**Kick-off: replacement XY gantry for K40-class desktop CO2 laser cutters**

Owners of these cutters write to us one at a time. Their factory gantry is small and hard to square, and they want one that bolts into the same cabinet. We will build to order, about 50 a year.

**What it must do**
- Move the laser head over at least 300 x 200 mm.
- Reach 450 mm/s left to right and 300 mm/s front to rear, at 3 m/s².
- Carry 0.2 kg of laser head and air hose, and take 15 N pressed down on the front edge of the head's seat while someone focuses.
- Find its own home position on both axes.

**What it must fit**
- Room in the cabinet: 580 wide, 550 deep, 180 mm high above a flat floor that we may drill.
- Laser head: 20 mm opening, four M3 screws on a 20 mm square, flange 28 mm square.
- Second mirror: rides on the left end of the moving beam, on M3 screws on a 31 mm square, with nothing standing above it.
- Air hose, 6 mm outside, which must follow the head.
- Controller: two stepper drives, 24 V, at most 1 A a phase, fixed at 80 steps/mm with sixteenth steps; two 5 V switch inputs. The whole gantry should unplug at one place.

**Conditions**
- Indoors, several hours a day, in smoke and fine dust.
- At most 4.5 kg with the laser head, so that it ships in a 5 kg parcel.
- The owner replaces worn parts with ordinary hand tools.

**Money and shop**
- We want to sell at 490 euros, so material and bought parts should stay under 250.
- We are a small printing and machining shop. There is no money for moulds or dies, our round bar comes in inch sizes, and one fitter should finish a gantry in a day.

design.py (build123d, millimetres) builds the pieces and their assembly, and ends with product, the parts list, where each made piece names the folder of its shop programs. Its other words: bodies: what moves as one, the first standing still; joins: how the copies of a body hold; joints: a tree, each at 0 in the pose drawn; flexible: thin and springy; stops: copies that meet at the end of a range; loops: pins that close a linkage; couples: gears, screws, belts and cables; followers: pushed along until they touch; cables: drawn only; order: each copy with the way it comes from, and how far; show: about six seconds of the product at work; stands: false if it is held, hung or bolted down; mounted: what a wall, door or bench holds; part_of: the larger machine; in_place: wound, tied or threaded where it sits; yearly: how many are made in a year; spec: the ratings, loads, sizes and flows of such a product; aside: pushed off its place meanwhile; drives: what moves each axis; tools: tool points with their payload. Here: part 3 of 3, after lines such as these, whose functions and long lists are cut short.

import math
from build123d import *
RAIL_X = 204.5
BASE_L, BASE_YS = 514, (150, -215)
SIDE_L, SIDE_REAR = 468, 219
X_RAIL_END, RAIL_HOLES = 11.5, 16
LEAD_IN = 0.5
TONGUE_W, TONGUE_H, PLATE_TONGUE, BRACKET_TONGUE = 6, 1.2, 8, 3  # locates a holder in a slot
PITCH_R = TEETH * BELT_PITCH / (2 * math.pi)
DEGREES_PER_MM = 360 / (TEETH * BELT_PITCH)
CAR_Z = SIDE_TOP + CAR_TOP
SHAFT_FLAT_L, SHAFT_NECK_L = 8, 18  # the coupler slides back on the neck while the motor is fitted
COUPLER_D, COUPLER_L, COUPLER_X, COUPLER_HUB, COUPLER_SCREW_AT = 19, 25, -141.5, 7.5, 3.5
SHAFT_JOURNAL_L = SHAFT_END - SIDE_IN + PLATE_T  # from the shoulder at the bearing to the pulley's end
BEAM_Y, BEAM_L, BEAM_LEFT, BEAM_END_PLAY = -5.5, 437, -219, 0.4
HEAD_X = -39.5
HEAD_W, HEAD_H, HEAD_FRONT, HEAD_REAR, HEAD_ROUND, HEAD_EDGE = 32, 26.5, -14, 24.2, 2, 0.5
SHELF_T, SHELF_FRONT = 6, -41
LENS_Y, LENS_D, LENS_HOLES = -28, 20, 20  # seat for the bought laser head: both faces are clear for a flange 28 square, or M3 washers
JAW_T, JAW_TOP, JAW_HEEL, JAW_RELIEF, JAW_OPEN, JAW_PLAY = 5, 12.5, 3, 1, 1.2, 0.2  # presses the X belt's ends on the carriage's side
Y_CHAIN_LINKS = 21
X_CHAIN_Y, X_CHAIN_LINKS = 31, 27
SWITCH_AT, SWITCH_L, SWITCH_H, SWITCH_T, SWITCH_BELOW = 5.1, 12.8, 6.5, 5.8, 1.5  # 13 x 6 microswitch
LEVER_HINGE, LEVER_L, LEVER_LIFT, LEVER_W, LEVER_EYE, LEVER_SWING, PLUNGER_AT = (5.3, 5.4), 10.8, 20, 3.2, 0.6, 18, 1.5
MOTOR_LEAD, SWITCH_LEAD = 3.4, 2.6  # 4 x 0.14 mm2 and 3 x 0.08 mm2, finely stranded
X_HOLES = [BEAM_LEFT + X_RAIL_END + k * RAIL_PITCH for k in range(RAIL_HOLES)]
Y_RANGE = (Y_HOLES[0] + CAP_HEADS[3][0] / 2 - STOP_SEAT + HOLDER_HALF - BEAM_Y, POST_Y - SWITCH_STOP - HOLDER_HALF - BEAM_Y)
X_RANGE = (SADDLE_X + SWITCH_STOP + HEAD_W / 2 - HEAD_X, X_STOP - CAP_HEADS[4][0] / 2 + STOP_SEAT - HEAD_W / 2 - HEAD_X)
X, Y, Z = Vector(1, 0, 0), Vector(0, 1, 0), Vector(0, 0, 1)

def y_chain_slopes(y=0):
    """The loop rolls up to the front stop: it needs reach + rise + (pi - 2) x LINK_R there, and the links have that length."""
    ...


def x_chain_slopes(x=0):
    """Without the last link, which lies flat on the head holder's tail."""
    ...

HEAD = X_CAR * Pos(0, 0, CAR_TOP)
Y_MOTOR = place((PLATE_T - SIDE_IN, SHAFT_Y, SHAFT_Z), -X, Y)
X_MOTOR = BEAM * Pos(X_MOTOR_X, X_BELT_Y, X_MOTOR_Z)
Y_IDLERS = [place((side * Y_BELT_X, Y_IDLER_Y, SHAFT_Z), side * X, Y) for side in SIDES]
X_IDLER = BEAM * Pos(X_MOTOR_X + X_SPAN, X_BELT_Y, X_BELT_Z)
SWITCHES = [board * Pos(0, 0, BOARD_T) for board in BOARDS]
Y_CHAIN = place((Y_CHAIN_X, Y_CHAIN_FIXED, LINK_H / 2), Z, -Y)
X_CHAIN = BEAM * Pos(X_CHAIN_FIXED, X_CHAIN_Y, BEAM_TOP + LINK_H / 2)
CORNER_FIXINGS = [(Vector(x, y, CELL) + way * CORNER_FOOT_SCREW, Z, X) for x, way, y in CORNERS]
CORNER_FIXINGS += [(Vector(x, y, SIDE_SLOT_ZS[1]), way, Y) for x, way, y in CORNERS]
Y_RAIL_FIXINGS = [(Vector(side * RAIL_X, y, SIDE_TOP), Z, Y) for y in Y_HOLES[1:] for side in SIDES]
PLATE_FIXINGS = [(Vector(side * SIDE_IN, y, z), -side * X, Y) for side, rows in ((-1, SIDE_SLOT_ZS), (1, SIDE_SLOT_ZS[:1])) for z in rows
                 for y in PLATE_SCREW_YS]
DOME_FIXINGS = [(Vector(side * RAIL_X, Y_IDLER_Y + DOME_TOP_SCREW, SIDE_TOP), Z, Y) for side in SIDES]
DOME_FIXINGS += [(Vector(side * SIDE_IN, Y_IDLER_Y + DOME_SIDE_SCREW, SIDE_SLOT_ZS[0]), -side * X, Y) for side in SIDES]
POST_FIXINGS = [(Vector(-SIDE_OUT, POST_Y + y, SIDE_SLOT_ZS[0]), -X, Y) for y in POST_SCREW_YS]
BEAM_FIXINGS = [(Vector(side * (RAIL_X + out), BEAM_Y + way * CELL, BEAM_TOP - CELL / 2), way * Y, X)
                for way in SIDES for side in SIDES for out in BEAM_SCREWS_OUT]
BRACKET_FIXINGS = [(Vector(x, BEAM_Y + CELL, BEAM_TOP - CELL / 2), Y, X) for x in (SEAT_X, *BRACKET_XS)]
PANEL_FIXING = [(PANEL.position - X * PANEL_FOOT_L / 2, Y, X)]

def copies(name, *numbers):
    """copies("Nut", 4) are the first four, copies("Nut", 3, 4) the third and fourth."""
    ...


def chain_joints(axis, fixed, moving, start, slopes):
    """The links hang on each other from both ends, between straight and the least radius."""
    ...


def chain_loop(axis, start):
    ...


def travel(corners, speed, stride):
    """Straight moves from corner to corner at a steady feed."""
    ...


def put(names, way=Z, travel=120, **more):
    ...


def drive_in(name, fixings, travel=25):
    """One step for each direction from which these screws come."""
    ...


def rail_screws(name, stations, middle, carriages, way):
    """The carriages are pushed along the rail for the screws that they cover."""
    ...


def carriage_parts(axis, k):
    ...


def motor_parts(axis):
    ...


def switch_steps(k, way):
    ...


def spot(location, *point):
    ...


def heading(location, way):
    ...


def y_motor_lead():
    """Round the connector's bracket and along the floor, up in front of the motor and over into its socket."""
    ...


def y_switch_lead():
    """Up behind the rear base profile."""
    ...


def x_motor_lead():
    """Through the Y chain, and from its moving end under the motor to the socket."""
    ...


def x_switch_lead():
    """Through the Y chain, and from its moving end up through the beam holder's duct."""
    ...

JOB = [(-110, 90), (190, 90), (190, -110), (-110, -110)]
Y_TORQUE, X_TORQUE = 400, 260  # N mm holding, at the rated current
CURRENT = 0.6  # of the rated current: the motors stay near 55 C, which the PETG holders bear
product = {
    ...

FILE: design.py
    "bodies": {
        "frame": copies("Base profile", 2),
        "beam": [*carriage_parts("Y", 1), *carriage_parts("Y", 2), "Left beam holder-1", "Right beam holder-1", "Belt clamp-1",
                 *copies("Carriage washer", 8), *copies("Carriage screw", 8), "X beam-1", *copies("Beam screw", 8), *copies("Beam nut", 8),
                 "X rail-1", *copies("X rail screw", RAIL_HOLES - 1), *copies("X rail nut", RAIL_HOLES),
                 "X motor caps-1", "X motor stator-1", *copies("Motor washer", 4, 7), *copies("Mirror spacer", 4), *copies("Mirror screw", 4),
                 "Motor plug-2",
                 "X idler race-1", "Tensioner screw-1", "Tensioner locknut-1", "Tensioner washer-1", "Tensioner nut-1", "X belt-1",
                 "X stop screw-1", "X stop washer-1", "X stop nut-1",
                 "X switch holder-1", "X switch holder screw-1", "Switch board-2", "Microswitch-2", "Switch socket-2", "Switch plug-2",
                 *copies("Board washer", 3, 4), *copies("Board screw", 3, 4),
                 "Chain seat-1", *copies("Chain bracket", 4), *copies("Bracket screw", 5), *copies("Bracket nut", 5),
                 "Y chain moving end-1", "Cable tie-2", "X chain fixed end-1", *copies("Chain screw", 4)],
        # The X chain's last link is hinged like the rest, but lies flat on the tail and goes with the head
        "head": [*carriage_parts("X", 1), "Head holder-1", *copies("Head screw", 4), "X chain moving end-1", f"X chain link-{X_CHAIN_LINKS}",
                 *copies("Chain screw", 5, 6), *copies("Head washer", 4),
                 "Belt jaw-1", *copies("Jaw washer", 2), *copies("Jaw screw", 2), *copies("Jaw nut", 2)],
        "y shaft": ["Y motor rotor-1", "Motor pulley-1", *copies("Motor pulley set screw", 2), "Coupler-1", *copies("Coupler set screw", 4),
                    "Cross shaft-1", "Bearing inner ring-1", "Shaft pulley-1", *copies("Shaft pulley set screw", 2)],
        "x shaft": ["X motor rotor-1", "Motor pulley-2", *copies("Motor pulley set screw", 3, 4)],
        "left idler": ["Y idler-1"], "right idler": ["Y idler-2"], "x idler": ["X idler-1"],
        "y lever": ["Microswitch lever-1"], "x lever": ["Microswitch lever-2"],
        **{f"{axis.lower()} link {k}": [f"{axis} chain link-{k}"] for axis, links in (("Y", Y_CHAIN_LINKS), ("X", X_CHAIN_LINKS - 1))
           for k in range(1, links + 1)},
    },
    "joins": [["Bearing outer ring-1", "Bearing holder-1", "press"], ["Bearing inner ring-1", "Cross shaft-1", "press"],
              *[[f"{part}-{k}", f"Switch board-{k}", "solder"] for k in (1, 2) for part in ("Microswitch", "Switch socket")],
              *[[f"Switch plug-{k}", f"Switch socket-{k}", "press"] for k in (1, 2)],
              ["Motor plug-1", "Y motor caps-1", "press"], ["Motor plug-2", "X motor caps-1", "press"],
              ["Cable tie-1", "Y chain fixed end-1", "tie"], ["Cable tie-2", "Y chain moving end-1", "tie"],
              ["Cable tie-3", "Connector bracket-1", "tie"]],
    "joints": [
        {"name": "y", "type": "slide", "on": "frame", "moves": "beam", "at": [-RAIL_X, BEAM_Y, CAR_Z], "axis": list(Y), "range": Y_RANGE},
        {"name": "x", "type": "slide", "on": "beam", "moves": "head", "at": spot(HEAD, 0, 0, 0), "axis": list(X), "range": X_RANGE},
        {"name": "y motor", "type": "hinge", "on": "frame", "moves": "y shaft", "at": spot(Y_MOTOR, 0, 0, 0), "axis": list(X)},
        {"name": "x motor", "type": "hinge", "on": "beam", "moves": "x shaft", "at": spot(X_MOTOR, 0, 0, 0), "axis": list(Z)},
        *[{"name": name, "type": "hinge", "on": "frame", "moves": name, "at": spot(at, 0, 0, 0), "axis": list(X)}
          for name, at in zip(("left idler", "right idler"), Y_IDLERS)],
        {"name": "x idler", "type": "hinge", "on": "beam", "moves": "x idler", "at": spot(X_IDLER, 0, 0, 0), "axis": list(Z)},
        *[{"name": f"{axis} switch", "type": "hinge", "on": on, "moves": f"{axis} lever",
           "at": spot(at, SWITCH_AT + LEVER_HINGE[0], LEVER_HINGE[1], SWITCH_T / 2), "axis": heading(at, -Z),
           "range": [0, LEVER_SWING]} for axis, on, at in zip("yx", ("frame", "beam"), SWITCHES)],
        *chain_joints("y", "frame", "beam", Y_CHAIN, y_chain_slopes()), *chain_joints("x", "beam", "head", X_CHAIN, x_chain_slopes()),
    ],
    "loops": [chain_loop("y", Y_CHAIN), chain_loop("x", X_CHAIN)],
    "stops": [{"joint": "y", "at": Y_RANGE[0], "between": ["Left beam holder-1", "Stop screw-1"]},
              {"joint": "y", "at": Y_RANGE[0], "between": ["Belt clamp-1", "Stop screw-2"]},
              {"joint": "y", "at": Y_RANGE[1], "between": ["Left beam holder-1", "Y switch holder-1"]},
              {"joint": "x", "at": X_RANGE[0], "between": ["Head holder-1", "X switch holder-1"]},
              {"joint": "x", "at": X_RANGE[1], "between": ["Head holder-1", "X stop screw-1"]}],
    # Twenty teeth at 2 mm: 40 mm a turn. Each belt is set to 13 N a run by sliding its idler along the slot.
    "couples": [
        {"follows": "y motor", "drive": "y", "ratio": DEGREES_PER_MM, "between": ["Motor pulley-1", "Left beam holder-1"], "belt": "Y belt-1"},
        {"follows": "y motor", "drive": "y", "ratio": DEGREES_PER_MM, "between": ["Shaft pulley-1", "Belt clamp-1"], "belt": "Y belt-2"},
        {"follows": "left idler", "drive": "y motor", "between": ["Y idler-1", "Motor pulley-1"], "belt": "Y belt-1"},
        {"follows": "right idler", "drive": "y motor", "between": ["Y idler-2", "Shaft pulley-1"], "belt": "Y belt-2"},
        {"follows": "x motor", "drive": "x", "ratio": DEGREES_PER_MM, "between": ["Motor pulley-2", "Belt jaw-1"], "belt": "X belt-1"},
        {"follows": "x idler", "drive": "x motor", "between": ["X idler-1", "Motor pulley-2"], "belt": "X belt-1"},
    ],
    "followers": [{"joint": "y switch", "between": ["Microswitch lever-1", "Left beam holder-1"], "toward": -1},
                  {"joint": "x switch", "between": ["Microswitch lever-2", "Head holder-1"], "toward": -1}],
    "drives": [{"joint": axis.lower(), "by": [f"{axis} motor caps-1", f"{axis} motor rotor-1"],
                "rated": int(CURRENT * torque / math.sqrt(2) / PITCH_R), "peak": int(torque / PITCH_R), "speed": speed}
               for axis, torque, speed in (("Y", Y_TORQUE, 300), ("X", X_TORQUE, 450))],
    # The laser head and the second mirror are bought apart, and a mirror mount 5 thick takes M3 x 35 screws at the X motor; they are left off
    "tools": [{"on": "Head holder-1", "at": spot(HEAD, 0, LENS_Y, 0), "payload_kg": 0.2}],
    # The gantry carries no controller: four leads end at the base connector, and the host's stop button and lid switch cut the 24 V.
    # 24 V, 1 A from the host's supply: Y chopper driver, 0.9 A a phase, by lead 1; X chopper driver, 0.8 A a phase, by lead 3. No brakes or encoders.
    # 5 V, 3 mA from the controller: Y home input by lead 2; X home input by lead 4 (plus, ground and signal; the contact opens at home).
    # Base connector: pins 1 to 4 lead 1, 9 to 12 lead 3, 6 to 8 lead 2, 13 to 15 lead 4. All four are tied to its bracket.
    # Leads 3 and 4 run in the Y chain, tied at both its ends. The X chain is kept for the air hose that comes with the laser head.
    "cables": [{"d": d, "finish": "black rubber", "through": lead()}
               for d, lead in ((MOTOR_LEAD, y_motor_lead), (SWITCH_LEAD, y_switch_lead), (MOTOR_LEAD, x_motor_lead), (SWITCH_LEAD, x_switch_lead))],
    "order": [
        put(copies("Base profile", 2)),
        put([*copies("Corner nut", 6), "Connector bracket nut-1"], -X, BASE_L),
        put("Connector bracket-1", Y, 20), *drive_in("Connector bracket screw", PANEL_FIXING, 55),
        put("Base connector-1", X, 20), put(copies("Connector screw", 2), X, 20),
        put(copies("Y profile", 2)),
        put([*copies("Corner nut", 7, 12), *copies("Y rail nut", len(Y_RAIL_FIXINGS)), *copies("Stop nut", 2), *copies("Rear holder nut", 6),
             *copies("Idler holder nut", 4), *copies("Y switch holder nut", 2)], Y, SIDE_L + 10),
        put(copies("Angle connector", 6), Z, 60),
        *drive_in("Corner screw", CORNER_FIXINGS, 15)[::-1],
        *[put([f"Y rail-{k}", *carriage_parts("Y", k)], Z, 30) for k in (1, 2)],
        *rail_screws("Y rail screw", [point.Y for point, _, _ in Y_RAIL_FIXINGS], BEAM_Y, carriage_parts("Y", 1) + carriage_parts("Y", 2), Y),
        put(copies("Stop spacer", 2), Z, 15), put(copies("Stop screw", 2), Z, 20),
        *[{"group": f"idler holder {k}", "steps": [put(f"{side} idler holder-1"), put(f"Y idler nut-{k}", Y, 15)]}
          for k, side in ((1, "Left"), (2, "Right"))],
        put("@idler holder 1", Z, 40), put("@idler holder 2", Z, 40),
        *drive_in("Idler holder screw", DOME_FIXINGS, 40),
        *[put([f"Y idler-{k}", f"Y idler race-{k}"], Z, 30) for k in (1, 2)],

        put("Y idler screw-1", -X, 30), put("Y idler screw-2", X, 30),
        {"group": "cross shaft", "steps": [
            put("Bearing holder-1"), put(["Bearing inner ring-1", "Bearing outer ring-1"], -X, 15), put("Cross shaft-1", -X, SHAFT_JOURNAL_L + 10),
            put("Coupler-1", -X, 20)]},
        {"put": ["@cross shaft"], "path": [[-10, 0, 0], [0, 0, 70]]},
        {"group": "y motor", "steps": [
            put("Motor holder-1"), put(motor_parts("Y"), X, 30), put(copies("Motor washer", 3), -X, 20), put(copies("Motor screw", 3), -X, 30),
            put("Motor pulley-1", -X, 25), put("Motor pulley set screw-1", -Z, 15), put("Motor pulley set screw-2", Y, 15)]},
        {"put": ["@y motor"], "path": [[TONGUE_H + LEAD_IN, 0, 0], [0, 0, 90]], "aside": {"Coupler-1": [SHAFT_NECK_L - COUPLER_HUB, 0, 0]}},
        *drive_in("Rear holder screw", PLATE_FIXINGS),
        put(["Coupler set screw-1", "Coupler set screw-3"], -Z, 15), put(["Coupler set screw-2", "Coupler set screw-4"], -Y, 15),
        put("Shaft pulley-1", X, 30), put("Shaft pulley set screw-1", Z, 15), put("Shaft pulley set screw-2", Y, 15),
        # Each Y belt is led round its wheels and through its holder's tunnel, and its ends are pushed into their slits, before the holder is set down
        {"group": "left holder", "steps": [
            put("Left beam holder-1"), put("Y chain moving end-1", -Z, 30), put(copies("Chain screw", 2), -Z, 30),
            {"put": ["Y belt-1"], "in_place": "threaded"}]},
        {"group": "right holder", "steps": [put("Belt clamp-1"), put("Right beam holder-1", Z, 20), {"put": ["Y belt-2"], "in_place": "threaded"}]},
        put(["@left holder", "@right holder"], Z, 10),
        put(copies("Carriage washer", 8), Z, 30), put(copies("Carriage screw", 8), Z, 45),
        put(motor_parts("X"), -Z, 40), put(copies("Motor washer", 4, 7), Z, 20),
        put(copies("Mirror spacer", 4), Z, 25), put(copies("Mirror screw", 4), Z, 40),
        put("Motor pulley-2", Z, 25), put("Motor pulley set screw-3", Y, 15), put("Motor pulley set screw-4", X, 15),
        {"group": "beam", "steps": [
            put("X beam-1"),
            put([*copies("Beam nut", 8), *copies("X rail nut", RAIL_HOLES), "X stop nut-1", "Tensioner nut-1", *copies("Bracket nut", 5)], X,
                BEAM_L + 10)]},
        put("@beam", Z, 40),
        *drive_in("Beam screw", BEAM_FIXINGS),
        put(["X rail-1", *carriage_parts("X", 1)], Z, 30),
        *rail_screws("X rail screw", X_HOLES[1:], HEAD_X, carriage_parts("X", 1), X),
        {"group": "tensioner", "steps": [put("Tensioner screw-1"), put(["X idler-1", "X idler race-1"], -Z, 25), put("Tensioner locknut-1", -Z, 20)]},
        put("Tensioner washer-1", Z, 10), put("@tensioner", Z, 20),
        put("X stop washer-1", Z, 10), put("X stop screw-1", Z, 20),
        {"group": "head", "steps": [put("Head holder-1"), put(copies("Jaw nut", 2), -Z, 20)]},
        put("@head", Z, 30), put(copies("Head washer", 4), Z, 10), put(copies("Head screw", 4), Z, 40),
        # The slack belt's ends are laid on the head holder's ledge, the jaw slides in behind them and is drawn up; then the idler is set
        {"put": ["X belt-1"], "in_place": "threaded"},
        {"put": ["Belt jaw-1"], "path": [[0, JAW_OPEN - JAW_PLAY, 0], [HEAD_W + 10, 0, 0]]},
        put(copies("Jaw washer", 2), Y, 15), put(copies("Jaw screw", 2), Y, 30),
        # With a shim of SWITCH_OVERTRAVEL at the stop, each board is slid toward the striking face until its switch opens, and is tightened there
        put("Y switch holder-1", -X, 20), *drive_in("Y switch holder screw", POST_FIXINGS), *switch_steps(1, -X),
        put("X switch holder-1", Z, 30), put("X switch holder screw-1", Z, 30), *switch_steps(2, Z),
        put(["Chain seat-1", *copies("Chain bracket", 4)], Y, 20), *drive_in("Bracket screw", BRACKET_FIXINGS),
        put(["X chain fixed end-1", "X chain moving end-1"], Z, 30), put(copies("Chain screw", 3, 6), Z, 25),
        put("Y chain fixed end-1", -X, 80),
        *[{"put": [name], "in_place": "opened"} for name in copies("Y chain link", Y_CHAIN_LINKS) + copies("X chain link", X_CHAIN_LINKS)],
        put("Motor plug-1", Z, 15), put("Motor plug-2", -Y, 15), put("Switch plug-1", Y, 15), put("Switch plug-2", -X, 15),
        {"put": copies("Cable tie", 3), "in_place": "tied"},
    ],
    "show": travel([(0, 0), (X_RANGE[0], Y_RANGE[1]), *JOB, JOB[0], (X_RANGE[1], Y_RANGE[0]), (0, 0)], speed=280, stride=10),
    "spec": {"grams": 3800,
             "size": [520, 493, None], "volts": 24, "mates": [["Head holder-1", f"holes {LENS_HOLES}"]],
             "loads": [{"on": "Head holder-1", "newtons": 15, "way": [0, 0, -1], "at": spot(HEAD, 0, SHELF_FRONT + HEAD_ROUND, SHELF_T)}]},
}
